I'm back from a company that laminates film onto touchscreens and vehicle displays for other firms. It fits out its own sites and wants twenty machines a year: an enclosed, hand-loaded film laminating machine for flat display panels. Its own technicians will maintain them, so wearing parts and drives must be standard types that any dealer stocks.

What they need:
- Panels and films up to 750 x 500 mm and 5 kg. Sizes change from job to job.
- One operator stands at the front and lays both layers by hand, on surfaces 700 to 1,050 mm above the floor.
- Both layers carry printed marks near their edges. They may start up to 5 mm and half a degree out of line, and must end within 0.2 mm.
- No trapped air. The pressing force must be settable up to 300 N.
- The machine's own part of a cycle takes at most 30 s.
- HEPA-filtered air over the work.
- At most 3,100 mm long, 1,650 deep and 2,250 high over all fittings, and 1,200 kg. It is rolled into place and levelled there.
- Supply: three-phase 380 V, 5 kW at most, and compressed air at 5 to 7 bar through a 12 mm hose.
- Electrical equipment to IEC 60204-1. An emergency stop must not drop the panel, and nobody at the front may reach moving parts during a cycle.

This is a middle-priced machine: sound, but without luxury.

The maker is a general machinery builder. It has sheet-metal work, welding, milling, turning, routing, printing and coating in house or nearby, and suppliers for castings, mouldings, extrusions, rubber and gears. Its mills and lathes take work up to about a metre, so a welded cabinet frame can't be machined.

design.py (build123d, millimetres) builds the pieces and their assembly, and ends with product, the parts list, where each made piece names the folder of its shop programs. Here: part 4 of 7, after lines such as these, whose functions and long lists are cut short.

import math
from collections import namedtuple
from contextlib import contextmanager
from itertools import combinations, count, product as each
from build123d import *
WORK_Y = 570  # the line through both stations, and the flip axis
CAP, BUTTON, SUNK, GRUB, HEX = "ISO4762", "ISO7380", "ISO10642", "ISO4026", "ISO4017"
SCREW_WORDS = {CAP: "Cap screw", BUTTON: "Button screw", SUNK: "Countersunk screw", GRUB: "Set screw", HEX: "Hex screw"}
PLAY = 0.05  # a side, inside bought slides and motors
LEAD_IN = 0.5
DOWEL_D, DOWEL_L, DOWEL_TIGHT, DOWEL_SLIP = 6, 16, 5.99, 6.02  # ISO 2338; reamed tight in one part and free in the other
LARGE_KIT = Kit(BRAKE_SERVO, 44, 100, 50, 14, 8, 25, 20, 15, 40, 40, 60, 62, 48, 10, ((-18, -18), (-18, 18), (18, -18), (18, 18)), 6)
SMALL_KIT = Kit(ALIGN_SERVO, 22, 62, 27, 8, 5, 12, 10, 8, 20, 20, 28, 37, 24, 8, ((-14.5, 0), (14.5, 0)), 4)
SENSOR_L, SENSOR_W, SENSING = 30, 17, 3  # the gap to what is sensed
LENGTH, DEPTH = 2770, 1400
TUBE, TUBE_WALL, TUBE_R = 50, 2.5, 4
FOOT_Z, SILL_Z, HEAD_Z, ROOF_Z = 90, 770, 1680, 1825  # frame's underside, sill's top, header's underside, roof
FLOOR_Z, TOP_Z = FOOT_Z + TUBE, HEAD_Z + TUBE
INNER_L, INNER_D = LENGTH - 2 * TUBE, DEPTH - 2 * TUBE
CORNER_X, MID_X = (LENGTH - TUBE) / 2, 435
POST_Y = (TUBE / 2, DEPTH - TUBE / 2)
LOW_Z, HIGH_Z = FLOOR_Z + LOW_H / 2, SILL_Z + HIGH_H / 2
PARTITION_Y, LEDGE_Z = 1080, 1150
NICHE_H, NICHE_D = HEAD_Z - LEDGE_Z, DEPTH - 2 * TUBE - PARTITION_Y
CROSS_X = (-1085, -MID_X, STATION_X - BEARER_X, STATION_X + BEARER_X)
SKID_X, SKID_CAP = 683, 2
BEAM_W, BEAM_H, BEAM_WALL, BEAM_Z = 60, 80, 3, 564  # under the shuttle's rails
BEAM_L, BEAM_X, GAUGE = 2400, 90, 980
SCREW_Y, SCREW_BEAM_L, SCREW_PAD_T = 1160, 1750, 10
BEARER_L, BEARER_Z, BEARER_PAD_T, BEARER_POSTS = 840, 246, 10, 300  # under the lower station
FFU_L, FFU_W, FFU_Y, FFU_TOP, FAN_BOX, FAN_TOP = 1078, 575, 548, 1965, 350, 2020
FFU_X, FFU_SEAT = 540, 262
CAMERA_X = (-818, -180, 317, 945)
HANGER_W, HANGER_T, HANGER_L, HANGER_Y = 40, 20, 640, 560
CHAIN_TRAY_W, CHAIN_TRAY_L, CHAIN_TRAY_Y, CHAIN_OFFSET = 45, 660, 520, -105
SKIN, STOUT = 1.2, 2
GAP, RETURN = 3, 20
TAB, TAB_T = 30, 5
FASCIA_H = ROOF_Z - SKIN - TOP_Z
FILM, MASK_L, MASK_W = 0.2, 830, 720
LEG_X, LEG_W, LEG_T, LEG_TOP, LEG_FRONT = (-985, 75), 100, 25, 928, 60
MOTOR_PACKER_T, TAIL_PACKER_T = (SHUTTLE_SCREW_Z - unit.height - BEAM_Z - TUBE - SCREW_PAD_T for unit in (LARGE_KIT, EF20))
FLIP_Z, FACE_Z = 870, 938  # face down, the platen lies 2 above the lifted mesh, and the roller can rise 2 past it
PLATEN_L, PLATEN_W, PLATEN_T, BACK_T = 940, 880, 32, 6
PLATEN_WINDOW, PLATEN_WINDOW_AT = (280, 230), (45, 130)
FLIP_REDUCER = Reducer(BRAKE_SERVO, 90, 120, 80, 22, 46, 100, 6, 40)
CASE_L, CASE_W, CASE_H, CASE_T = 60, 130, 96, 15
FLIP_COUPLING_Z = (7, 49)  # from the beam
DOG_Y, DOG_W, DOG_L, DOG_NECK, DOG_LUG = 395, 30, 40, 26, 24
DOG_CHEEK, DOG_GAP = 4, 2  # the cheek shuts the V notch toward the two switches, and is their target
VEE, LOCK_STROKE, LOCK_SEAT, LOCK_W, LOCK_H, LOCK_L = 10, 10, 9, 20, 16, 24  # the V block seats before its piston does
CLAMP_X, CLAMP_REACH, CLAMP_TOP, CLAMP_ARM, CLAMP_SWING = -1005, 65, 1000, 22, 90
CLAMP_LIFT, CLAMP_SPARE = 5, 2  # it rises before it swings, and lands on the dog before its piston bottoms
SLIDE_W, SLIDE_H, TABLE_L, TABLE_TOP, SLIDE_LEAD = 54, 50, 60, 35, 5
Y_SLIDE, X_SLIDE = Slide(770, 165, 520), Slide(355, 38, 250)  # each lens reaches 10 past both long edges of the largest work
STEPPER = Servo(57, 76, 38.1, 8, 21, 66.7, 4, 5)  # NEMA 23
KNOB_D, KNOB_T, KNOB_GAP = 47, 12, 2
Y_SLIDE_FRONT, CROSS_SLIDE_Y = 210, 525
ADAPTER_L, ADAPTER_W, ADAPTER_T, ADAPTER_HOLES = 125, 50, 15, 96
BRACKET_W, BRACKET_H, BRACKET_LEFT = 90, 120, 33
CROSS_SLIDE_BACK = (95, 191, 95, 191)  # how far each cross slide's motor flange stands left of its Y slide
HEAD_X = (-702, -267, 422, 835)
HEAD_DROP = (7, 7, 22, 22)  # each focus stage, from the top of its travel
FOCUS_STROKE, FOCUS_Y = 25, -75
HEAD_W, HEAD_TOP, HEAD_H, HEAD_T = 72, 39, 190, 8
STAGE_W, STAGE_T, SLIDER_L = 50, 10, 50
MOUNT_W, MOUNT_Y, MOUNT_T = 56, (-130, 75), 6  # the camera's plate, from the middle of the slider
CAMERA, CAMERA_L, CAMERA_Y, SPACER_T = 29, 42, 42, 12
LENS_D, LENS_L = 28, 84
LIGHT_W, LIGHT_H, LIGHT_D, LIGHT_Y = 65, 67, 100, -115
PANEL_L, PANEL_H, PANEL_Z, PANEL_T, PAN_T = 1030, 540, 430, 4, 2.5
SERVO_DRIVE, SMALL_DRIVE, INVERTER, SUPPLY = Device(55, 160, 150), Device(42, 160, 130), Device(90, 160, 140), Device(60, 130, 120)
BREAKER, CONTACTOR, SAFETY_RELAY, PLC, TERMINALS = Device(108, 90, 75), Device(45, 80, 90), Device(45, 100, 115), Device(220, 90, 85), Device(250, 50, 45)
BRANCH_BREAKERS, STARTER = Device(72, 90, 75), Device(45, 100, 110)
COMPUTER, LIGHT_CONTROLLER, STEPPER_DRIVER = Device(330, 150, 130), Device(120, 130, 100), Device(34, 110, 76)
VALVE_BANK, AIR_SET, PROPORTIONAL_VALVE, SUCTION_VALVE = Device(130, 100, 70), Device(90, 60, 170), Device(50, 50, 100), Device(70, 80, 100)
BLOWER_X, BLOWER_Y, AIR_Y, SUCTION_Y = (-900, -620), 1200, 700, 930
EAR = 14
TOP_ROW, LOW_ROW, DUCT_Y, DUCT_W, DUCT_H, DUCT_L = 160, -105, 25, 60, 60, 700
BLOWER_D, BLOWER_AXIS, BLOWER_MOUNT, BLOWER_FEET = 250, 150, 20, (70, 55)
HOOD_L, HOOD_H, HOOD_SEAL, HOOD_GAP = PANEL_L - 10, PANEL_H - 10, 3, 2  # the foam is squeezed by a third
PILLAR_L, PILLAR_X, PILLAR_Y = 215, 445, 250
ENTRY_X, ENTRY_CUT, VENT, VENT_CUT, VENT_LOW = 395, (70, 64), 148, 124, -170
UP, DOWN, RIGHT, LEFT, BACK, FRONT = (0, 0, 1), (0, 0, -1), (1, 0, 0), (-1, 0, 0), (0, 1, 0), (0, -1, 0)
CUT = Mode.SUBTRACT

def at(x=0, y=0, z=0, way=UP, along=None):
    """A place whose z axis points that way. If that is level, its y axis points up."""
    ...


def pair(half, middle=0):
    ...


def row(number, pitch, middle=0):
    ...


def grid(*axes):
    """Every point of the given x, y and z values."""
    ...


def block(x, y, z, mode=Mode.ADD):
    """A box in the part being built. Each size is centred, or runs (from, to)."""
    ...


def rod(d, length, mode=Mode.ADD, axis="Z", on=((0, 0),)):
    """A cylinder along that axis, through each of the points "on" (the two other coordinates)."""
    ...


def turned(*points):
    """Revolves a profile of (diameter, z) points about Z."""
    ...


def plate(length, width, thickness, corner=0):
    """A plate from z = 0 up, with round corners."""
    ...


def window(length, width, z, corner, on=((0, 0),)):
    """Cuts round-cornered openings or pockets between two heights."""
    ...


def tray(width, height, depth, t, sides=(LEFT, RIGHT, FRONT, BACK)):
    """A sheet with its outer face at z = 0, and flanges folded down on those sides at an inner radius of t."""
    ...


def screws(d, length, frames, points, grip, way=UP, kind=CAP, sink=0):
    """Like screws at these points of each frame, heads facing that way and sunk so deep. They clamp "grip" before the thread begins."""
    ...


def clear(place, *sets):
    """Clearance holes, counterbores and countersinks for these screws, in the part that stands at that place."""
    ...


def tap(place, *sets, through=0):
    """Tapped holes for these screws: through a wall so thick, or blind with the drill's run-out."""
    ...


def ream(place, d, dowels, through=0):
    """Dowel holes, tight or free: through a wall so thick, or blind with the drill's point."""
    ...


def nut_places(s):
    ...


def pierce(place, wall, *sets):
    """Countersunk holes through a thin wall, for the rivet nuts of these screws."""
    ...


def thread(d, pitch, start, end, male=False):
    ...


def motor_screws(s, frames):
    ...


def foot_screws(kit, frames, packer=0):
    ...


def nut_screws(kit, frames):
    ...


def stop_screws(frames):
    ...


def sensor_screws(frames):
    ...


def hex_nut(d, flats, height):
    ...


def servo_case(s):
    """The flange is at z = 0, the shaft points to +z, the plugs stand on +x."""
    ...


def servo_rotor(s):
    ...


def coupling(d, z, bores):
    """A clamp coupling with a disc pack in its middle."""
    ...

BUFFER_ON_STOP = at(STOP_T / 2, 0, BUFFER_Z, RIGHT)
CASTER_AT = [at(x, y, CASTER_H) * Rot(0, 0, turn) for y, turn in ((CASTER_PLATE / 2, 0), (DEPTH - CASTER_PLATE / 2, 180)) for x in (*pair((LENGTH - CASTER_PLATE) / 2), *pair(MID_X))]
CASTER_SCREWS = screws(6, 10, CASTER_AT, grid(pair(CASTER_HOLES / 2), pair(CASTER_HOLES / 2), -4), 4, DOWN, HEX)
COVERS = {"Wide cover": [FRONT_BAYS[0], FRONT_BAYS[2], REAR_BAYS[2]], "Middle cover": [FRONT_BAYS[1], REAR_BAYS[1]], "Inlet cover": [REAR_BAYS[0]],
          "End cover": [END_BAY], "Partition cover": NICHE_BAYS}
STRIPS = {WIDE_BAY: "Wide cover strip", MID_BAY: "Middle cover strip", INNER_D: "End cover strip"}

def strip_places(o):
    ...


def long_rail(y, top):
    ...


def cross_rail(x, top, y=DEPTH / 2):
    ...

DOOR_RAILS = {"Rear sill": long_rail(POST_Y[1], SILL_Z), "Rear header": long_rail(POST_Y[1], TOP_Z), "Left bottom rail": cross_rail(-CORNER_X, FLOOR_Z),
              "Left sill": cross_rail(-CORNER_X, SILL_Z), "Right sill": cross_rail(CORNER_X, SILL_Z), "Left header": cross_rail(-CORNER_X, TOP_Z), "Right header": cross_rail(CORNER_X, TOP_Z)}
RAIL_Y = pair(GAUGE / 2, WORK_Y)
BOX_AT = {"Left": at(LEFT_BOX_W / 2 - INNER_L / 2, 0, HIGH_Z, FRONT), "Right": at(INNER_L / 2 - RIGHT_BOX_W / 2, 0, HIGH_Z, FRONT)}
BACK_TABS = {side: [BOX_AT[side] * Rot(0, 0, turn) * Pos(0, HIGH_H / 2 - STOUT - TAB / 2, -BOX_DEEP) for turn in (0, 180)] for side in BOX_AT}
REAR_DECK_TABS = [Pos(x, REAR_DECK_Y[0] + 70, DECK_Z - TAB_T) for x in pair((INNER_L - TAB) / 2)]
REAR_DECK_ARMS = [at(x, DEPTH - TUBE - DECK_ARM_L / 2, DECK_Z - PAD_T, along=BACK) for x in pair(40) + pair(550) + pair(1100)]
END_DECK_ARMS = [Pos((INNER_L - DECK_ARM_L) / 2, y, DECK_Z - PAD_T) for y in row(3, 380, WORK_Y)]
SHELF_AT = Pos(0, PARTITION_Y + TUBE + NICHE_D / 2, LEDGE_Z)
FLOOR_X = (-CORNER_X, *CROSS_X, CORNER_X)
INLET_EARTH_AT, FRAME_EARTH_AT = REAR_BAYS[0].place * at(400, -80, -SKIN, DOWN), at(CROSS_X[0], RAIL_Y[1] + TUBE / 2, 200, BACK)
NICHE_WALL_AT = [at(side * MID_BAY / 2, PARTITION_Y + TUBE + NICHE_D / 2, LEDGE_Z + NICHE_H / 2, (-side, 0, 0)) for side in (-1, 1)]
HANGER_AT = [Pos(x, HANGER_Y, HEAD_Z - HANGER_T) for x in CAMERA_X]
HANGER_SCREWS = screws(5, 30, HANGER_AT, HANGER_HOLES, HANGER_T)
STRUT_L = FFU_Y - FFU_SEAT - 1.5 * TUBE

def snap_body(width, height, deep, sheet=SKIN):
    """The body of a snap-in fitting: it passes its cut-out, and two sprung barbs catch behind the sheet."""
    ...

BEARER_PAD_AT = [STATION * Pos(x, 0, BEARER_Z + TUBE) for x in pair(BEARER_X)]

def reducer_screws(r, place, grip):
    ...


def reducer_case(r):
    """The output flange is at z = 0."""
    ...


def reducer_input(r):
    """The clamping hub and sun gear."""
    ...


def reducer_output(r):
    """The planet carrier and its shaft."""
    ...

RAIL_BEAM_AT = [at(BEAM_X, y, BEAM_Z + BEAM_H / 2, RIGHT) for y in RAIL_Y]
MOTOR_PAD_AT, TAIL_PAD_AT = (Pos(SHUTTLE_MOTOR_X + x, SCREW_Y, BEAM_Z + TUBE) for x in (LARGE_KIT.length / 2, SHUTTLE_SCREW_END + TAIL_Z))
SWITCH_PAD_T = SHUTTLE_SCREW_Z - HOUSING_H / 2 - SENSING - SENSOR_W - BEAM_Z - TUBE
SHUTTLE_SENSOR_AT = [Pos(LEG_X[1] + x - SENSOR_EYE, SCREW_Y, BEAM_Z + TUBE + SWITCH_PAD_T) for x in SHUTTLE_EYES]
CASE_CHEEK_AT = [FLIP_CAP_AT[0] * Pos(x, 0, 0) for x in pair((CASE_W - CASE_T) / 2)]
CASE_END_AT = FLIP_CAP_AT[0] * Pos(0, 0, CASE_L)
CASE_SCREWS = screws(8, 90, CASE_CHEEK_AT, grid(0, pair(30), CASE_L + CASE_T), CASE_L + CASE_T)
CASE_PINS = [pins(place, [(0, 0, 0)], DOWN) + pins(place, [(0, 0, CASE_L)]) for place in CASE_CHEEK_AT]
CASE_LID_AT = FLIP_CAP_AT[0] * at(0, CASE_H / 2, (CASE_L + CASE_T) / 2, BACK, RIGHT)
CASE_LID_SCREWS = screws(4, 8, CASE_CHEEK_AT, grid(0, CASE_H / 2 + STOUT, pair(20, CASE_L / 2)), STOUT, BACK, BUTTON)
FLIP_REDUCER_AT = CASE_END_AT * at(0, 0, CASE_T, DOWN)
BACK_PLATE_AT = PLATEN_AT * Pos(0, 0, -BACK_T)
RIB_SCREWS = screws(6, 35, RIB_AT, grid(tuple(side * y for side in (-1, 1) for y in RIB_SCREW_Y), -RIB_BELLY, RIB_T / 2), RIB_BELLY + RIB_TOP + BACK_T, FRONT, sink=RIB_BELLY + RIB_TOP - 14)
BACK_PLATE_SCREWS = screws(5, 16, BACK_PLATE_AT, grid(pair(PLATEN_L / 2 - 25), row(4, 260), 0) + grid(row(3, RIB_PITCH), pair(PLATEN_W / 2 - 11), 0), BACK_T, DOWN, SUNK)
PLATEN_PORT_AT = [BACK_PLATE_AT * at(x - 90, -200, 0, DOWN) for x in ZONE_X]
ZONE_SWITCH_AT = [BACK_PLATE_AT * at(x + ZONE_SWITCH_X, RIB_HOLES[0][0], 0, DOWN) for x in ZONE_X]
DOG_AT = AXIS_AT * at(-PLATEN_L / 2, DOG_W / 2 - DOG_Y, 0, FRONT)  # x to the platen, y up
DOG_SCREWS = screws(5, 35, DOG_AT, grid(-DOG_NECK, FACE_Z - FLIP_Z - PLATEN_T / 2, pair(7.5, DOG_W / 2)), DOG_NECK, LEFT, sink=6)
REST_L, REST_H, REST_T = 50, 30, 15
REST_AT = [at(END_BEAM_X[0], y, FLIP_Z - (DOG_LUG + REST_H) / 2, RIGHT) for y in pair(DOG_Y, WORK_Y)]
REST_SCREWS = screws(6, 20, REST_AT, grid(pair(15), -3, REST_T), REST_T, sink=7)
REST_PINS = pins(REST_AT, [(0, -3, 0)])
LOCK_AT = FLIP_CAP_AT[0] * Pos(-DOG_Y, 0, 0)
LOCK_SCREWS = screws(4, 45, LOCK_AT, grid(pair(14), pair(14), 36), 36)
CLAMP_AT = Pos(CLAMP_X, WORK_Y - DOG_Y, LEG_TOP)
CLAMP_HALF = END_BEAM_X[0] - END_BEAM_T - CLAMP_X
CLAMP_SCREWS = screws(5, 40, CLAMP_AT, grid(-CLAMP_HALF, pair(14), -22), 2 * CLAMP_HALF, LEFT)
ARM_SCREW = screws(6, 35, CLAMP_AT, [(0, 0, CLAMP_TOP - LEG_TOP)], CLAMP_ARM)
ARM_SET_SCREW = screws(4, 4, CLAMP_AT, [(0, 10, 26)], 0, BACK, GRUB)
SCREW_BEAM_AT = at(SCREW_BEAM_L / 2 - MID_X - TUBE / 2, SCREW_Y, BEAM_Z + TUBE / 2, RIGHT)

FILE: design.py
def make_back_plate():
    with BuildPart() as back:
        plate(PLATEN_L, PLATEN_W, BACK_T, 2)
        clear(BACK_PLATE_AT, BACK_PLATE_SCREWS, RIB_SCREWS._replace(sink=0))
        tap(BACK_PLATE_AT, screws(12, 6, PLATEN_PORT_AT, [(0, 0, 0)], 0), screws(5, BACK_T, ZONE_SWITCH_AT, [(0, 0, 0)], 0), through=BACK_T)
    return back.part


def make_platen_mask():  # a change part too; a full-size panel covers all holes and needs none
    with BuildPart() as mask:
        plate(PLATEN_L - 20, PLATEN_W - 20, FILM, 3)
        window(*PLATEN_WINDOW, (0, FILM), 3, [PLATEN_WINDOW_AT])
    return mask.part


def make_dog():
    with BuildPart() as dog:
        with BuildSketch() as side:
            Polygon((0, -DOG_LUG / 2), (0, FACE_Z - FLIP_Z), (-DOG_NECK, FACE_Z - FLIP_Z), (-DOG_NECK, DOG_LUG / 2), (-DOG_L, DOG_LUG / 2), (-DOG_L, -DOG_LUG / 2), align=None)
            fillet(side.vertices().sort_by_distance((-DOG_NECK, DOG_LUG / 2))[0], 3.1)
        extrude(amount=DOG_W)
        with BuildSketch(Plane.XY.offset(DOG_CHEEK)) as notch:
            Polygon((-DOG_L, -VEE), (VEE - DOG_L, 0), (-DOG_L, VEE), align=None)
            fillet(notch.vertices().sort_by(Axis.X)[-1], 3.1)
        extrude(amount=DOG_W, mode=CUT)
        clear(DOG_AT, DOG_SCREWS)
    return dog.part


def make_rest_block():
    with BuildPart() as rest:
        plate(REST_L, REST_H, REST_T, 1.5)
        clear(REST_AT[0], REST_SCREWS)
        ream(REST_AT[0], DOWEL_SLIP, REST_PINS, through=REST_T)
    return rest.part


LOCK_ROOT = 4  # from the cylinder's face to the V block, drawn back


def make_v_block():  # z points to the dog
    with BuildPart() as vee:
        with BuildSketch(Plane.YZ):
            Polygon((-LOCK_H / 2, 0), (LOCK_H / 2, 0), (LOCK_H / 2, LOCK_L + 3 - LOCK_H / 2), (3, LOCK_L), (-3, LOCK_L), (-LOCK_H / 2, LOCK_L + 3 - LOCK_H / 2), align=None)
        extrude(amount=LOCK_W / 2, both=True)
        tap(Location(), screws(6, 10, Location(), [(0, 0, 0)], 0, DOWN))
    return vee.part


def make_lock_cylinder():
    with BuildPart() as body:
        plate(40, 40, 36, 5)
        rod(25 + PLAY, (12, 18 + LOCK_STROKE), CUT)
        rod(12 + PLAY, (0, 12), CUT)
        clear(LOCK_AT, LOCK_SCREWS)
    return body.part


def make_lock_piston():
    with BuildPart() as piston:
        turned((0, -LOCK_ROOT - 10), (6, -LOCK_ROOT - 10), (6, -LOCK_ROOT), (12, -LOCK_ROOT), (12, 12 + LOCK_STROKE), (25, 12 + LOCK_STROKE), (25, 18 + LOCK_STROKE), (0, 18 + LOCK_STROKE))
    return piston.part


def make_clamp_cylinder():
    with BuildPart() as body:
        block(2 * CLAMP_HALF, 40, (-80, 0))
        chamfer(body.edges().filter_by(Axis.Z), 2)
        rod(20 + PLAY, (-60 - CLAMP_SPARE, CLAMP_LIFT - 45), CUT)
        rod(12 + PLAY, (-45, 0), CUT)
        clear(CLAMP_AT, CLAMP_SCREWS)
    return body.part


def make_clamp_piston():
    with BuildPart() as piston:
        rod(20, (-60, -45))
        rod(16 + PLAY, (-56 - PLAY, -50 + PLAY), CUT)
        rod(12 + PLAY, (-50, -45), CUT)
    return piston.part


def make_clamp_rod():
    with BuildPart() as spindle:
        turned((0, -56), (16, -56), (16, -50), (12, -50), (12, CLAMP_TOP - CLAMP_ARM - LEG_TOP), (0, CLAMP_TOP - CLAMP_ARM - LEG_TOP))
        tap(CLAMP_AT, ARM_SCREW)
    return spindle.part


def make_clamp_arm():
    top, foot = CLAMP_TOP - LEG_TOP, 4
    with BuildPart() as arm:
        with BuildSketch(Plane.XZ) as side:
            Polygon((-10, foot), (14, foot), (14, top - CLAMP_ARM), (CLAMP_REACH + 10, top - CLAMP_ARM), (CLAMP_REACH + 10, top), (-10, top), align=None)
            fillet(side.vertices().sort_by_distance((14, top - CLAMP_ARM))[0], 3.2)
        extrude(amount=10, both=True)
        rod(12.2, (foot, top - CLAMP_ARM), CUT)
        rod(8, (top - CLAMP_ARM, top), CUT, on=[(CLAMP_REACH, 0)])
        clear(CLAMP_AT, ARM_SCREW)
        tap(CLAMP_AT, ARM_SET_SCREW, through=10)
    return arm.part


def make_pressure_screw():
    with BuildPart() as spindle:
        rod(8, (0, 105))
        chamfer(spindle.edges().filter_by(GeomType.CIRCLE), 1)
    return spindle.part


def make_lock_nut():
    return hex_nut(8, 13, 6.8)


def make_case_cheek():
    with BuildPart() as cheek:
        block(CASE_T, CASE_H, (0, CASE_L))
        clear(CASE_CHEEK_AT[0], CASE_SCREWS)
        tap(CASE_CHEEK_AT[0], CASE_LID_SCREWS._replace(length=7))
        ream(CASE_CHEEK_AT[0], DOWEL_TIGHT, CASE_PINS[0])
    return cheek.part


def make_case_end():
    with BuildPart() as end:
        plate(CASE_W + 4, CASE_H, CASE_T, 2)
        rod(FLIP_REDUCER.pilot + PLAY, (0, CASE_T), CUT)
        clear(CASE_END_AT, CASE_SCREWS, reducer_screws(FLIP_REDUCER, FLIP_REDUCER_AT, CASE_T))
        ream(CASE_END_AT, DOWEL_SLIP, [two[1] for two in CASE_PINS], through=CASE_T)
    return end.part


def make_case_lid():
    with BuildPart() as lid:
        plate(CASE_W, CASE_L + CASE_T - 2, STOUT, 2)
        clear(CASE_LID_AT, CASE_LID_SCREWS)
    return lid.part


def make_flip_coupling():
    return coupling(65, FLIP_COUPLING_Z, (25, FLIP_REDUCER.shaft))


def make_flip_reducer():
    return reducer_case(FLIP_REDUCER)


def make_flip_reducer_input():
    return reducer_input(FLIP_REDUCER)


def make_flip_reducer_output():
    return reducer_output(FLIP_REDUCER)


# ---------------------------------------------------------------- Camera units: places and screws
# A slide's z runs from its motor, and its table stands on +y. A head's y points up, and its z to the front.
Y_SLIDE_Z = HEAD_Z - HANGER_T - SLIDE_H / 2
X_SLIDE_Z = Y_SLIDE_Z - TABLE_TOP - ADAPTER_T - SLIDE_W / 2
Y_SLIDE_AT = [at(x, Y_SLIDE_FRONT, Y_SLIDE_Z, BACK, RIGHT) for x in CAMERA_X]
X_SLIDE_AT = [at(x - back, CROSS_SLIDE_Y, X_SLIDE_Z, RIGHT, UP) for x, back in zip(CAMERA_X, CROSS_SLIDE_BACK)]
Y_TABLE = CROSS_SLIDE_Y - Y_SLIDE_FRONT
X_TABLE = [head - x + back for head, x, back in zip(HEAD_X, CAMERA_X, CROSS_SLIDE_BACK)]
ADAPTER_AT = [Pos(x, CROSS_SLIDE_Y, X_SLIDE_Z + SLIDE_W / 2) for x in CAMERA_X]
HEAD_AT = [at(x, CROSS_SLIDE_Y - TABLE_TOP, X_SLIDE_Z, FRONT) for x in HEAD_X]
STAGE_AT = [place * Pos(0, FOCUS_Y, HEAD_T) for place in HEAD_AT]
SLIDER_AT = [place * Pos(0, FOCUS_STROKE / 2 - drop, STAGE_T) for place, drop in zip(STAGE_AT, HEAD_DROP)]
MOUNT_AT = [place * Pos(0, 0, STAGE_T) for place in SLIDER_AT]
TABLE_HOLES = 15
OPTICAL_Z = MOUNT_T + SPACER_T + CAMERA / 2


def adapter_screws(k):
    return screws(5, 16, ADAPTER_AT[k], grid(pair(TABLE_HOLES), pair(TABLE_HOLES), 0), ADAPTER_T, DOWN, sink=6)

def cross_slide_screws(k):
    return screws(5, 16, ADAPTER_AT[k], grid(pair(ADAPTER_HOLES / 2), pair(12), ADAPTER_T), ADAPTER_T, sink=6)


def chain_bracket_place(k):
    return ADAPTER_AT[k] * at(-BRACKET_LEFT, ADAPTER_W / 2 + STOUT, ADAPTER_T - BRACKET_H / 2, BACK)


def chain_bracket_screws(k):
    return screws(4, 8, chain_bracket_place(k), grid((0, -BRACKET_LEFT), (BRACKET_H - ADAPTER_T) / 2, 0), STOUT)


def head_screws(k):
    return screws(5, 16, HEAD_AT[k], grid(pair(TABLE_HOLES), pair(TABLE_HOLES), HEAD_T), HEAD_T, kind=SUNK)


def stage_screws(k):
    return screws(4, 12, STAGE_AT[k], grid(0, pair(25), -HEAD_T), HEAD_T, DOWN, SUNK)


def mount_screws(k):
    return screws(4, 12, MOUNT_AT[k], grid(pair(20), 0, MOUNT_T), MOUNT_T, kind=SUNK)


def camera_screws(k):
    return screws(3, 22, MOUNT_AT[k], grid(0, pair(10, CAMERA_Y), 0), MOUNT_T + SPACER_T, DOWN, SUNK)


def light_screws(k):
    return screws(4, 12, MOUNT_AT[k], grid(pair(18), LIGHT_Y, 0), MOUNT_T, DOWN, SUNK)


STEPPER_ON_SLIDE = Rot(0, 0, 180)
KNOB_ON_SLIDE = at(0, 0, -STEPPER.length - KNOB_GAP, DOWN)


# ---------------------------------------------------------------- Camera units
def strip_screws(s, place):
    """They hold a slide's cover strip and the lid over its coupling."""
    return screws(3, 6, place, grid(pair(18), SLIDE_H / 2, (19, s.start - 4.5, s.length - 3.5)), 0, BACK, BUTTON)


def slide_body(s, *mounting):
    """A channel with a cover strip; the table's wings rise on both sides of it."""
    run = (s.start, s.start + s.travel + TABLE_L)
    with BuildPart() as body:
        block(SLIDE_W, SLIDE_H, (0, s.length))
        chamfer(body.edges().filter_by(Axis.Z), 2)
        with BuildSketch(Plane.XY.offset(run[0]), Plane.XY.offset(run[1] - 0.6)):  # seams to the coupling's housing and the end plate
            Rectangle(SLIDE_W, SLIDE_H)
            Rectangle(SLIDE_W - 1, SLIDE_H - 1, mode=CUT)
        extrude(amount=0.6, mode=CUT)
        block(STEPPER.flange, STEPPER.flange, (0, 14))
        block(36, (-14, 21), run, CUT)
        for side in (-1, 1):
            block((side * 13, side * 18), (0, SLIDE_H), run, CUT)
            block((side * (SLIDE_W / 2 - 1), side * SLIDE_W), 3, (20, s.length - 12), CUT)  # sensor grooves
        rod(STEPPER.pilot + PLAY, (0, 3), CUT)
        rod(22, (0, 34), CUT)
        rod(12, (0, SLIDE_H / 2), CUT, "Y", [(0, 24)])  # a key reaches the coupling through here
        rod(12 + 2 * PLAY, (0, s.length - 3), CUT)
        tap(Location(), motor_screws(STEPPER, Location()), strip_screws(s, Location()))
        for place, set_, wall in mounting:
            tap(place, set_, through=wall)
    return body.part


def slide_screw(s):
    with BuildPart() as screw:
        turned((STEPPER.shaft, 8), (20, 8), (20, 34 - PLAY), (12, 34 - PLAY), (12, s.length - 3 - PLAY), (0, s.length - 3 - PLAY), (0, 23), (STEPPER.shaft, 23))
    return screw.part


CROSS_SLIDE_HOLES = screws(5, 16, Location(), grid(SLIDE_W / 2 + 9, pair(12), row(3, ADAPTER_HOLES, sum(CROSS_SLIDE_BACK[:2]) / 2)), 9, RIGHT)


def make_long_slide():
    return slide_body(Y_SLIDE, (Y_SLIDE_AT[0], HANGER_SCREWS, 11))


def make_long_slide_screw():
    return slide_screw(Y_SLIDE)


def slide_table():
    with BuildPart() as table:
        block(36 - 2 * PLAY, (-14 + PLAY, 20), TABLE_L)
        for side in (-1, 1):
            block((side * 13.5, side * (18 - PLAY)), (0, TABLE_TOP), TABLE_L)
        block(SLIDE_W, (SLIDE_H / 2 + 1, TABLE_TOP), TABLE_L)
        rod(12 + 2 * PLAY, TABLE_L, CUT)
        rod(5, (SLIDE_H / 2 + 1.5, TABLE_TOP), CUT, "Y", grid(pair(TABLE_HOLES), pair(TABLE_HOLES)))
    return table.part


TABLE_THREADS = [thread(5, 0.8, (x, TABLE_TOP, z), (x, SLIDE_H / 2 + 1.5, z)) for x, z in grid(pair(TABLE_HOLES), pair(TABLE_HOLES))]


def make_long_slide_table():
    return slide_table()


def make_cross_slide():
    return slide_body(X_SLIDE, (Location(), CROSS_SLIDE_HOLES, 8.5))


def make_cross_slide_screw():
    return slide_screw(X_SLIDE)


def make_cross_slide_table():
    return slide_table()


def make_cross_slide_switch():
    with BuildPart() as switch:
        block((-SLIDE_W / 2 - 18, -SLIDE_W / 2), (4, 20), 24)
        block((-SLIDE_W / 2 - 12, -SLIDE_W / 2 - 7), (10, 20), 24, CUT)
    return switch.part


def make_stepper():
    with BuildPart() as case:
        add(servo_case(STEPPER))
        rod(STEPPER.shaft + 2 * PLAY, (-STEPPER.length, 0), CUT)
    return case.part


def make_stepper_rotor():
    with BuildPart() as rotor:
        add(servo_rotor(STEPPER))
        rod(STEPPER.shaft, (-STEPPER.length - KNOB_GAP - KNOB_T + 1, 0))
    return rotor.part


def make_hand_knob():
    with BuildPart() as knob:
        turned((STEPPER.shaft + 0.03, 0), (KNOB_D - 1, 0), (KNOB_D, LEAD_IN), (KNOB_D, KNOB_T - 2), (KNOB_D - 4, KNOB_T), (STEPPER.shaft + 0.03, KNOB_T))
        rod(4, (0, 14), CUT, "X", [(0, KNOB_T / 2 - 0.5)])
        rod(4.5, (14, KNOB_D), CUT, "X", [(0, KNOB_T / 2 - 0.5)])
    return knob.part


def make_slide_adapter():
    with BuildPart() as adapter:
        plate(ADAPTER_L, ADAPTER_W, ADAPTER_T, 2)
        clear(ADAPTER_AT[0], adapter_screws(0), cross_slide_screws(0))
        tap(ADAPTER_AT[0], chain_bracket_screws(0))
    return adapter.part


def make_chain_bracket():
    with BuildPart() as bracket:
        tray(BRACKET_W, BRACKET_H, 50, STOUT, (FRONT,))
        clear(chain_bracket_place(0), chain_bracket_screws(0))
    return bracket.part


def make_head_plate():
    with BuildPart() as back:
        block(HEAD_W, (HEAD_TOP - HEAD_H, HEAD_TOP), (0, HEAD_T))
        fillet(back.edges().filter_by(Axis.Z), 2)
        clear(HEAD_AT[0], head_screws(0), stage_screws(0))
    return back.part


def dovetail(length, play, mode):
    with BuildSketch(Plane.XZ) as section:
        Polygon((-9 - play, -1), (9 + play, -1), (9 + play, 0), (12 + play, 4 + play), (-12 - play, 4 + play), (-9 - play, 0), align=None)
    extrude(section.sketch, length / 2, both=True, mode=mode)


def make_focus_stage():
    run = SLIDER_L + FOCUS_STROKE
    with BuildPart() as base:
        dovetail(run, 0, Mode.ADD)
        block(STAGE_W, run + 10, (-STAGE_T, 0))
        for end in (-1, 1):
            block(STAGE_W - 20, (end * run / 2, end * (run / 2 + 5)), (0, 6))
        rod(16, (STAGE_W / 2, STAGE_W / 2 + 22), axis="X", on=[(-20, -1.5)])
        tap(STAGE_AT[0] * Pos(0, 0, STAGE_T), stage_screws(0), through=7)
    return base.part


def make_focus_slider():
    with BuildPart() as slider:
        block(STAGE_W - 1, SLIDER_L, (PLAY, STAGE_T))
        dovetail(SLIDER_L, PLAY, CUT)
        tap(SLIDER_AT[0], mount_screws(0), through=8)
    return slider.part


def make_camera_plate():
    with BuildPart() as mount:
        block(MOUNT_W, MOUNT_Y, (0, MOUNT_T))
        fillet(mount.edges().filter_by(Axis.Z), 2)
        clear(MOUNT_AT[0], mount_screws(0), camera_screws(0), light_screws(0))
    return mount.part


def make_camera_spacer():
    with BuildPart() as spacer:
        plate(30, 36, SPACER_T)
        clear(MOUNT_AT[0] * Pos(0, CAMERA_Y, MOUNT_T), camera_screws(0))
    return spacer.part


def make_camera():
    with BuildPart() as camera:
        block(CAMERA, pair(CAMERA_L / 2, CAMERA_Y), pair(CAMERA / 2, OPTICAL_Z))
        chamfer(camera.edges().filter_by(Axis.Y), 1.5)
        rod(25.4, (CAMERA_Y - CAMERA_L / 2, CAMERA_Y - CAMERA_L / 2 + 5), CUT, "Y", [(0, OPTICAL_Z)])  # C-mount, 1-32 UN
        block(16, (CAMERA_Y + CAMERA_L / 2, CAMERA_Y + CAMERA_L / 2 + 14), pair(7, OPTICAL_Z))  # network plug
        tap(MOUNT_AT[0], camera_screws(0), through=6)
    return camera.part


def make_lens():
    with BuildPart() as lens:
        turned((0, -4), (25.4, -4), (25.4, 0), (LENS_D, 0), (LENS_D, 30), (LENS_D + 2, 31), (LENS_D + 2, 43), (LENS_D, 44), (LENS_D, 58), (LENS_D + 2, 59), (LENS_D + 2, LENS_L), (LENS_D - 4, LENS_L), (LENS_D - 6, LENS_L - 4), (0, LENS_L - 4))
    return lens.part


def make_coaxial_light():
    with BuildPart() as light:
        block(LIGHT_W, pair(LIGHT_H / 2, LIGHT_Y), (MOUNT_T, MOUNT_T + LIGHT_D))
        block(36, pair(LIGHT_H, LIGHT_Y), pair(17, OPTICAL_Z), CUT)  # the camera looks down through the beam splitter
        rod(7, (MOUNT_T + LIGHT_D - 2, MOUNT_T + LIGHT_D), CUT, on=grid(pair(23), pair(23, LIGHT_Y)))
        tap(MOUNT_AT[0], light_screws(0), through=8)
    return light.part


def make_light_lid_screw():
    with BuildPart() as head:
        rod(7, (-2, 0))
        block(0.8, 4, (-1, 0), CUT)
        block(4, 0.8, (-1, 0), CUT)
    return head.part


# ---------------------------------------------------------------- Controls, blowers and air: places and screws
PANEL_AT = at(CROSS_X[0] - TUBE / 2, WORK_Y, PANEL_Z, LEFT)
PANEL_FACE = PANEL_AT * Pos(0, 0, PANEL_T)
PANEL_TABS = [PANEL_AT * Pos(*p) for p in grid(pair((GAUGE - TUBE - TAB) / 2), pair(150, (FLOOR_Z + BEAM_Z) / 2 - PANEL_Z), -TAB_T)]
PANEL_SCREWS = screws(5, 10, PANEL_TABS, [(0, 0, TAB_T + PANEL_T)], PANEL_T)
DUCT_AT = PANEL_FACE * Pos(0, DUCT_Y, 0)
DUCT_SCREWS = screws(4, 6, DUCT_AT, grid(row(3, 300), 0, 2), 2, kind=BUTTON)
ENTRY_AT = [DUCT_AT * Pos(x, 0, 0) for x in pair(ENTRY_X)]  # rear and front
PILLAR_AT = [PANEL_FACE * Pos(*p) for p in grid(pair(PILLAR_X), pair(PILLAR_Y), 0)]
HOOD_AT = PANEL_FACE * Pos(0, 0, PILLAR_L + SKIN)
HOOD_SCREWS = screws(5, 8, PILLAR_AT, [(0, 0, PILLAR_L + SKIN)], SKIN, kind=BUTTON)
HOOD_FAN_AT, HOOD_FILTER_AT = (HOOD_AT * at(end * HOOD_L / 2, y, -PILLAR_L / 2, (end, 0, 0)) for end, y in ((-1, TOP_ROW), (1, VENT_LOW)))
HOOD_EARTH_AT = HOOD_AT * at(PILLAR_X - 40, 30 - PILLAR_Y, -SKIN, DOWN)
WELL_PAN_AT = Pos(sum(FLOOR_X[1:3]) / 2, DEPTH / 2, FLOOR_Z)
BLOWER_AT = [at(x, BLOWER_Y, FLOOR_Z) for x in BLOWER_X]
BLOWER_FOOT_POINTS = grid(pair(BLOWER_FEET[0]), pair(BLOWER_FEET[1]), 0)
BLOWER_STUDS = screws(6, 10, BLOWER_AT, BLOWER_FOOT_POINTS, 0)
BLOWER_SCREWS = screws(6, 10, BLOWER_AT, [(x, y, BLOWER_MOUNT + 4) for x, y, _ in BLOWER_FOOT_POINTS], 4, kind=HEX)


def panel_row(y, xs):
    return [PANEL_FACE * Pos(x, y, 0) for x in xs]


def shelf_row(xs):
    return [SHELF_AT * Pos(x, 0, 0) for x in xs]


# piece: (size, places)
PANEL_DEVICES = {"Servo drive": (SERVO_DRIVE, panel_row(TOP_ROW, row(3, 75, -320))), "Roller drive": (SMALL_DRIVE, panel_row(TOP_ROW, [-170])),
                 "Align drive": (SMALL_DRIVE, panel_row(TOP_ROW, row(3, 62, -40))), "Inverter": (INVERTER, panel_row(TOP_ROW, [120])),
                 "Control supply": (SUPPLY, panel_row(TOP_ROW, [230])), "Stepper supply": (SUPPLY, panel_row(TOP_ROW, [310])), "Tray driver": (STEPPER_DRIVER, panel_row(TOP_ROW, [385])),
                 "Breaker": (BREAKER, panel_row(LOW_ROW, [-370])), "Contactor": (CONTACTOR, panel_row(LOW_ROW, pair(28, -245))), "Safety relay": (SAFETY_RELAY, panel_row(LOW_ROW, [-150])),
                 "PLC": (PLC, panel_row(LOW_ROW, [10])), "Terminal block": (TERMINALS, panel_row(LOW_ROW, [280])),
                 "Branch breakers": (BRANCH_BREAKERS, panel_row(LOW_ROW, [-462])), "Motor starter": (STARTER, panel_row(LOW_ROW, [450]))}
SHELF_DEVICES = {"Vision computer": (COMPUTER, shelf_row([-660])), "Light controller": (LIGHT_CONTROLLER, shelf_row([-1060])), "Stepper driver": (STEPPER_DRIVER, shelf_row(row(8, 70, 820)))}
AIR_DEVICES = {"Air service unit": (AIR_SET, [Pos(-990, AIR_Y, FLOOR_Z)]), "Valve bank": (VALVE_BANK, [Pos(-800, AIR_Y, FLOOR_Z)]),
               "Proportional valve": (PROPORTIONAL_VALVE, [Pos(-640, AIR_Y, FLOOR_Z)]), "Suction valve": (SUCTION_VALVE, [Pos(x - 30, SUCTION_Y, FLOOR_Z) for x in BLOWER_X])}
DEVICES = {**PANEL_DEVICES, **SHELF_DEVICES, **AIR_DEVICES}


def device_screws(size, frames, length=8):
    return screws(4, length, frames, grid(0, pair((size.height + EAR) / 2), 3), 3)


def all_device_screws(devices):
    return [device_screws(size, where) for size, where in devices.values()]


# ---------------------------------------------------------------- Controls, blowers and air
def make_electrical_plate():
    with BuildPart() as panel:
        plate(PANEL_L, PANEL_H, PANEL_T, 5)
        clear(PANEL_AT, PANEL_SCREWS)
        window(*ENTRY_CUT, (0, PANEL_T), 1, grid(pair(ENTRY_X), DUCT_Y))
        tap(PANEL_AT, DUCT_SCREWS, screws(5, PANEL_T, PILLAR_AT, [(0, 0, 0)], 0), *all_device_screws(PANEL_DEVICES), through=PANEL_T)
    return panel.part


def make_switchgear_hood():
    with BuildPart() as hood:
        tray(HOOD_L, HOOD_H, PILLAR_L + SKIN - HOOD_GAP, SKIN)
        with Locations(*(HOOD_AT.inverse() * place for place in (HOOD_FAN_AT, HOOD_FILTER_AT))):
            block(VENT_CUT, VENT_CUT, (-SKIN, 0), CUT)
        clear(HOOD_AT, HOOD_SCREWS)
    return hood.part


def make_hood_seal():
    with BuildPart() as seal:
        plate(HOOD_L + 8, HOOD_H + 8, HOOD_SEAL, 2)
        window(HOOD_L - 10, HOOD_H - 10, (0, HOOD_SEAL), 2)
    return seal.part


def make_hood_pillar():
    with BuildPart() as pillar:
        with BuildSketch():
            RegularPolygon(5, 6, major_radius=False)
        extrude(amount=PILLAR_L)
        rod(5, (-PANEL_T, 0))
        tap(PILLAR_AT[0], HOOD_SCREWS)
    return pillar.part


def make_cable_entry():  # its foam closes round the leads and isn't drawn
    with BuildPart() as frame:
        plate(ENTRY_CUT[0] + 8, ENTRY_CUT[1] + 8, 1.5, 3)
        snap_body(*ENTRY_CUT, 8, PANEL_T)
        window(ENTRY_CUT[0] - 4, ENTRY_CUT[1] - 4, (-8, 1.5), 3)
    return frame.part


def vent(deep):
    """A louvred grille for the standard 124 cut-out, with room for its filter mat behind."""
    with BuildPart() as grille:
        plate(VENT, VENT, 8, 4)
        snap_body(VENT_CUT, VENT_CUT, deep)
        rod(VENT_CUT - 10, (-deep, 4), CUT)
        window(VENT_CUT - 10, 6, (4, 8), 2, grid(0, row(9, 12)))
    return grille.part


def make_hood_fan():  # without its impeller
    return vent(58)


def make_hood_filter():
    return vent(14)


def make_shelf():
    with BuildPart() as shelf:
        tray(INNER_L, NICHE_D, RETURN, STOUT, (FRONT,))
        pierce(SHELF_AT, STOUT, *all_device_screws(SHELF_DEVICES))
    return shelf.part


def make_well_floor_pan():
    with BuildPart() as pan:
        tray(FLOOR_X[2] - FLOOR_X[1] - TUBE, INNER_D, 30, PAN_T)
        pierce(WELL_PAN_AT, PAN_T, BLOWER_STUDS, *all_device_screws(AIR_DEVICES))
    return pan.part


def device(size, plugs=2, vents=True):
    """A cased unit on z = 0, with a fixing ear at each end and its terminal plugs on top."""
    with BuildPart() as case:
        plate(size.width, size.height, size.deep, 2)
        block(min(size.width, 30), size.height + 2 * EAR, (0, 3))
        for y in row(plugs, size.height / plugs):
            block(0.6 * size.width, pair(0.3 * size.height / plugs, y), (size.deep, size.deep + 10))
        for z in row(4, size.deep / 6, size.deep / 2) * vents:
            for side in (-1, 1):
                block((side * (size.width / 2 - 1.5), side * size.width), 0.7 * size.height, pair(3, z), CUT)
        clear(Location(), device_screws(size, Location()))
    return case.part


def make_servo_drive():
    return device(SERVO_DRIVE, 3)


def make_roller_drive():
    return device(SMALL_DRIVE, 3)


def make_align_drive():
    return device(SMALL_DRIVE, 3)


def make_inverter():
    return device(INVERTER)


def make_control_supply():
    return device(SUPPLY)


def make_stepper_supply():
    return device(SUPPLY)


def make_tray_driver():
    return device(STEPPER_DRIVER)


def make_stepper_driver():
    return device(STEPPER_DRIVER)


def make_breaker():
    return device(BREAKER, vents=False)


def make_branch_breakers():
    return device(BRANCH_BREAKERS, vents=False)


def make_motor_starter():
    return device(STARTER, vents=False)


def make_contactor():
    return device(CONTACTOR, vents=False)


def make_safety_relay():
    return device(SAFETY_RELAY)


def make_plc():
    return device(PLC)


def make_terminal_block():
    return device(TERMINALS, vents=False)


def make_vision_computer():
    return device(COMPUTER)


def make_light_controller():
    return device(LIGHT_CONTROLLER)


def make_air_service_unit():
    return device(AIR_SET, 1, False)


def make_valve_bank():
    return device(VALVE_BANK, 3, False)


def make_proportional_valve():
    return device(PROPORTIONAL_VALVE, 1, False)


def make_suction_valve():
    return device(SUCTION_VALVE, 1, False)


def make_wiring_duct():
    with BuildPart() as duct:
        plate(DUCT_L, DUCT_W, DUCT_H)
        block(DUCT_L, DUCT_W - 4, (2, DUCT_H), CUT)
        with Locations(*grid(row(27, 25), 0, 0)):
            block(10, DUCT_W, (12, DUCT_H), CUT)
        clear(DUCT_AT, DUCT_SCREWS)
    return duct.part


def make_blower_mount():
    with BuildPart() as mount:
        turned((0, -10), (6, -10), (6, 0), (25, 0), (25, BLOWER_MOUNT), (6, BLOWER_MOUNT), (6, BLOWER_MOUNT - 8), (0, BLOWER_MOUNT - 8))
    return mount.part


def make_blower():
    z = BLOWER_MOUNT + BLOWER_AXIS
    with BuildPart() as blower:
        rod(BLOWER_D, (60, 130), axis="Y", on=[(0, z)])  # the side channel
        fillet(blower.edges().filter_by(GeomType.CIRCLE), 24)
        rod(130, (-110, 60), axis="Y", on=[(0, z + 10)])  # the motor
        block(80, (-60, 20), (z + 60, z + 110))  # its terminal box
        block(2 * BLOWER_FEET[0] + 30, 2 * BLOWER_FEET[1] + 30, (BLOWER_MOUNT, BLOWER_MOUNT + 4))
        for x in pair(30):  # silencers, with the inlet and the outlet
            block(pair(27, x), (-100, 90), (BLOWER_MOUNT + 4, BLOWER_MOUNT + 70))
            rod(32, (-130, -100), axis="Y", on=[(x, BLOWER_MOUNT + 38)])
            rod(26, (-130, 60), CUT, "Y", [(x, BLOWER_MOUNT + 38)])
        clear(BLOWER_AT[0], BLOWER_SCREWS)
    return blower.part


# ================================================================ Order of assembly
# Each step names its copies, their places, the body that they move with, and the way that they come from.
places, shapes, bodies, benches = {}, {}, {"frame": []}, [[]]
joins, joints, stops, couples, loops, followers, drives = [], [], [], [], [], [], []
TRAVEL = 60
OUT_FRONT, OUT_BACK = (0, -1500, 0), (0, 1500, 0)


def spot(place, x=0, y=0, z=0):
    return [round(v, 3) for v in (place * Pos(x, y, z)).position]


def heading(place, way=UP):
    return [round(b - a, 3) for a, b in zip(spot(place), spot(place, *way))]


def copy_of(piece, place, body):
    places.setdefault(piece, []).append(place)
    name = f"{piece}-{len(places[piece])}"
    bodies.setdefault(body, []).append(name)
    return name


def way_out(way, travel, then):
    return {"path": [[travel * v for v in way], *map(list, then)]} if then else {"from": list(way), "travel": travel}


def put(piece, where, body="frame", way=UP, travel=TRAVEL, then=(), **words):
    """A step for each place. The way is in the piece's own axes; the moves that follow are in the cabinet's."""
    return [unit({piece: body}, place, way, travel, then, **words)[0] for place in (where if isinstance(where, list) else [where])]


def unit(pieces, place, way=UP, travel=TRAVEL, then=(), **words):
    """One step for the parts of a bought unit: {piece: body}, or {piece: (body, its own place)}."""
    names = [copy_of(piece, *((place, body) if isinstance(body, str) else body[::-1])) for piece, body in pieces.items()]
    benches[-1].append({"put": names, **(words or way_out(heading(place, way), travel, then))})
    return names


# Screws on whatever moves or shakes go in with thread locker, and those into suction spaces with sealant; neither is drawn
def drive_in(s, body="frame", then=(), travel=0):
    """Drives in these screws, all that point one way in one step."""
    ways = {}
    for seat in s.seats:
        ways.setdefault(tuple(heading(seat)), []).append(copy_of(f"{SCREW_WORDS[s.kind]} M{s.d}x{s.length}", seat, body))
    benches[-1] += [{"put": names, **way_out(way, travel or s.length + s.sink + 1, then)} for way, names in ways.items()]
    return [name for names in ways.values() for name in names]


@contextmanager
def bench(name, *path):
    """What is put here is built aside, and then goes in along the path, given from its place outward."""
    benches.append([])
    yield
    steps = benches.pop()
    benches[-1] += [{"group": name, "steps": steps}, {"put": ["@" + name], "path": [list(move) for move in path]}]


def join(kind, first, *others):
    joins.extend([first, other, kind] for other in others)


def nearest(place, *pieces):
    """The copy of these tubes whose axis passes closest."""
    off = lambda tube: math.hypot(*tuple((tube.inverse() * place).position)[:2])
    return min((off(tube), f"{piece}-{k}") for piece in pieces for k, tube in enumerate(places[piece], 1))[1]


def set_rivet_nuts(s, holder, then, travel=TRAVEL):
    """The rivet nuts of screws that all point one way."""
    nuts = [copy_of(f"Rivet nut M{s.d}", place, "frame") for place in nut_places(s)]
    benches[-1].append({"put": nuts, **way_out(heading(s.seats[0]), travel, then)})
    join("crimp", holder, *nuts)


def joint(name, kind, on, moves, place, axis=UP, limits=None, ends=(), **words):
    """A joint along that axis of the place. ends: the two copies that meet at each limit."""
    joints.append({"name": name, "type": kind, "on": on, "moves": moves, "at": spot(place), "axis": heading(place, axis), **({"range": list(limits)} if limits else {}), **words})
    stops.extend({"joint": name, "at": limit, "between": list(two)} for limit, two in zip(limits or (), ends) if two)


def copies(shape, piece):
    shapes[piece] = shape
    return [place * shape for place in places[piece]]


def seams(names):
    """A weld wherever two of these copies butt on each other."""
    boxes = {}
    for name in names:
        piece, _, number = name.rpartition("-")
        boxes[name] = (places[piece][int(number) - 1] * shapes[piece]).bounding_box()
    shared = lambda a, b: sorted(min(p, q) - max(u, v) for u, v, p, q in zip(a.min, b.min, a.max, b.max))
    return [[a, b, "weld"] for a, b in combinations(names, 2) if abs((s := shared(boxes[a], boxes[b]))[0]) < 0.01 and s[1] > 1 and s[2] > 12]


def put_stops(where, body, then=()):
    """Stop blocks with their buffers, which are returned."""
    buffers = []
    for place in where:
        with bench(f"stop {len(places.get('Buffer', ())) + 1}", [TRAVEL * v for v in heading(place)], *then):
            put("Stop block", place, body)
            buffers += put("Buffer", place * BUFFER_ON_STOP, body)
    drive_in(stop_screws(where), body, then, TRAVEL)
    return buffers


def press_dowels(dowels, holder, body, then=()):
    join("press", holder, *put("Dowel", [pin * Pos(0, 0, -DOWEL_L / 2) for pin in dowels], body, travel=DOWEL_L, then=then))


def put_sensors(face, where, body, then=()):
    put(f"{face} proximity switch", where, body, travel=SENSOR_W, then=then)
    drive_in(sensor_screws(where), body, then)


def put_bearing(size, place, on, turns, seat, shaft=None, travel=TRAVEL):
    outer, inner = unit({f"Bearing {size} outer": on, f"Bearing {size} inner": turns}, place, travel=travel)
    join("press", outer, seat)
    if shaft:
        join("press", inner, shaft)
    return inner


def put_screw_drive(axis, size, screw, motor, place, nut_place, on, carries, lead, feet=True):
    """Ball screw and nut, support unit, coupling and servo of one slide. The nut's housing is in place."""
    kit, turns = {"Large": LARGE_KIT, "Small": SMALL_KIT}[size], f"{axis} screw"
    spindle, nut = unit({f"{screw} screw": turns, f"{screw} nut": (carries, nut_place)}, place, DOWN)
    drive_in(nut_screws(kit, nut_place), carries)
    housing, sleeve = unit({f"{size} support unit": on, f"{size} support sleeve": turns}, place, DOWN, 80)
    if feet:
        drive_in(foot_screws(kit, place), on)
    clutch, = put(f"{size} coupling", place, turns, DOWN, 70)
    case, rotor = unit({motor: on, f"{motor} rotor": turns}, place, DOWN)
    drive_in(motor_screws(kit.servo, place), on, [(0, 0, 100)] * (size == "Small"), (kit.servo.length + 8) * (size == "Small"))
    join("press", sleeve, spindle)  # a close fit, drawn up to the shoulder by the unit's lock nut
    join("clamp", clutch, spindle, rotor)
    joint(turns, "hinge", on, turns, place)
    couples.append({"follows": turns, "drive": axis, "ratio": -360 / lead, "between": [spindle, nut], "unit": True})
    return [case, rotor]


# The frame is welded from the floor up, with its pads and strips; the fixed sheets are stitch welded. It is powder coated with threads, pads and earth studs masked.
weldment = []


def weld_in(piece, where, way=UP):
    """Here the way is in the cabinet's axes."""
    for place in where if isinstance(where, list) else [where]:
        weldment.extend(put(piece, place, way=heading(place.inverse(), way)))


weld_in("Skid", [cross_rail(x, FOOT_Z) for x in pair(SKID_X)])
for skid, x in zip(weldment, pair(SKID_X)):
    join("weld", skid, *put("Skid cap", [at(x, y, FOOT_Z - TUBE / 2, way) for y, way in ((SKID_CAP, FRONT), (DEPTH - SKID_CAP, BACK))]))
weld_in("Long rail", [long_rail(y, FLOOR_Z) for y in POST_Y])
weld_in("Cross rail", [cross_rail(x, FLOOR_Z) for x in CROSS_X])
weld_in("Corner post", [Pos(*p) for p in grid(pair(CORNER_X), POST_Y, (FOOT_Z + TOP_Z) / 2)])
weld_in("Left bottom rail", DOOR_RAILS["Left bottom rail"])
weld_in("Cross rail", cross_rail(CORNER_X, FLOOR_Z))
weld_in("Caster plate", CASTER_AT, DOWN)
for piece, x0, x1 in zip(("Left", "Well", "Middle", "Station", "Right"), FLOOR_X, FLOOR_X[1:]):
    weld_in(f"{piece} floor pan", Pos((x0 + x1) / 2, DEPTH / 2, FLOOR_Z))
weld_in("Lower post", [Pos(*p) for p in grid(pair(MID_X), POST_Y, LOW_Z)])
weld_in("Beam post", [Pos(x, y, (FLOOR_Z + BEAM_Z) / 2) for x, y in grid(CROSS_X[0], RAIL_Y) + grid(CROSS_X[1:], (*RAIL_Y, SCREW_Y))])
weld_in("Fixing tab", PANEL_TABS, LEFT)
join("weld", nearest(FRAME_EARTH_AT, "Beam post"), *put("Earth stud", FRAME_EARTH_AT, then=[OUT_BACK]))
weld_in("Bearer post", [Pos(*p) for p in grid(CROSS_X[2:], pair(BEARER_POSTS, WORK_Y), (FLOOR_Z + BEARER_Z) / 2)])
weld_in("Bearer", [cross_rail(x, BEARER_Z + TUBE, WORK_Y) for x in CROSS_X[2:]])
weld_in("Rail beam", RAIL_BEAM_AT)
weld_in("Screw beam", SCREW_BEAM_AT)
weld_in("Bearer pad", BEARER_PAD_AT)
weld_in("Motor pad", MOTOR_PAD_AT)
weld_in("Tail pad", TAIL_PAD_AT)
weld_in("Switch pad", [place * Pos(0, 0, -SWITCH_PAD_T) for place in SHUTTLE_SENSOR_AT])
weld_in("Long rail", long_rail(POST_Y[0], SILL_Z))
for piece in ("Rear sill", "Left sill", "Right sill"):
    weld_in(piece, DOOR_RAILS[piece])
weld_in("Upper post", [Pos(*p) for p in grid(pair(MID_X), POST_Y[1], HIGH_Z) + grid(pair(CORNER_X), PARTITION_Y + TUBE / 2, HIGH_Z)])
weld_in("Long rail", long_rail(PARTITION_Y + TUBE / 2, LEDGE_Z))
weld_in("Partition post", [Pos(x, PARTITION_Y + TUBE / 2, LEDGE_Z + NICHE_H / 2) for x in pair(MID_X)])
weld_in("Shelf", SHELF_AT)
weld_in("Niche wall", NICHE_WALL_AT)
for piece in ("Rear header", "Left header", "Right header"):
    weld_in(piece, DOOR_RAILS[piece])
weld_in("Long rail", [long_rail(y, TOP_Z) for y in (POST_Y[0], PARTITION_Y + TUBE / 2, *pair(FFU_SEAT, FFU_Y))])
weld_in("Roof strut", [cross_rail(x, TOP_Z, TUBE + STRUT_L / 2) for x in CAMERA_X])
weld_in("Slide hanger", HANGER_AT, DOWN)
weld_in("Chain tray", [Pos(x + CHAIN_OFFSET, CHAIN_TRAY_Y, HEAD_Z) for x in CAMERA_X], DOWN)
for o in (o for openings in COVERS.values() for o in openings):
    weld_in(STRIPS[o.width], strip_places(o), heading(o.place))
weld_in("Fixing tab", REAR_DECK_TABS)
weld_in("Deck arm", REAR_DECK_ARMS + END_DECK_ARMS)
for side, way in ((-1, LEFT), (1, RIGHT)):
    weld_in("Side panel", at(side * LENGTH / 2, PARTITION_Y + TUBE + NICHE_D / 2, HIGH_Z, way), way)
for side in BOX_AT:
    weld_in(f"{side} control box", BOX_AT[side], FRONT)
    join("weld", weldment[-1], *put("Fixing tab", BACK_TABS[side], way=DOWN))
FASCIA_Z = TOP_Z + FASCIA_H / 2
weld_in("End fascia", [at(side * LENGTH / 2, DEPTH / 2, FASCIA_Z, (side, 0, 0)) for side in (-1, 1)])
for y, way in ((0, FRONT), (DEPTH, BACK)):
    weld_in("Long fascia", at(0, y, FASCIA_Z, way))
    join("weld", weldment[-1], *put("Fascia corner", [at(side * (LENGTH / 2 - SKIN), y - way[1] * (RETURN / 2 + SKIN), FASCIA_Z + SKIN / 2, (side, 0, 0)) for side in (-1, 1)]))
weld_in("Roof", Pos(0, DEPTH / 2, ROOF_Z - SKIN))

for place in CASTER_AT:
    unit(dict.fromkeys(("Caster body", "Caster thumb wheel", "Caster foot", "Caster wheel"), "frame"), place, DOWN)
drive_in(CASTER_SCREWS, then=[OUT_FRONT], travel=10.5)


# Controls, blowers and air
def put_devices(devices, then=(), sheet=None):
    """On a thin sheet the screws go into rivet nuts."""
    for piece, (size, where) in devices.items():
        s = device_screws(size, where, 12 if sheet else 8)
        if sheet:
            set_rivet_nuts(s, sheet, then, 200)
        put(piece, where, travel=200, then=then)
        drive_in(s, then=then, travel=200)


put_devices(SHELF_DEVICES, [OUT_BACK], "Shelf-1")
set_rivet_nuts(BLOWER_STUDS, "Well floor pan-1", [OUT_BACK])
put("Blower mount", [place * Pos(*p) for place in BLOWER_AT for p in BLOWER_FOOT_POINTS], then=[OUT_BACK])
put("Blower", BLOWER_AT, then=[OUT_BACK])
drive_in(BLOWER_SCREWS, then=[OUT_FRONT], travel=30)
put_devices(AIR_DEVICES, [OUT_FRONT], "Well floor pan-1")


# Lift: a ball screw pushes four wedges under the lift plate's followers.
INTO_BAY = ((0, 0, 700), OUT_FRONT)
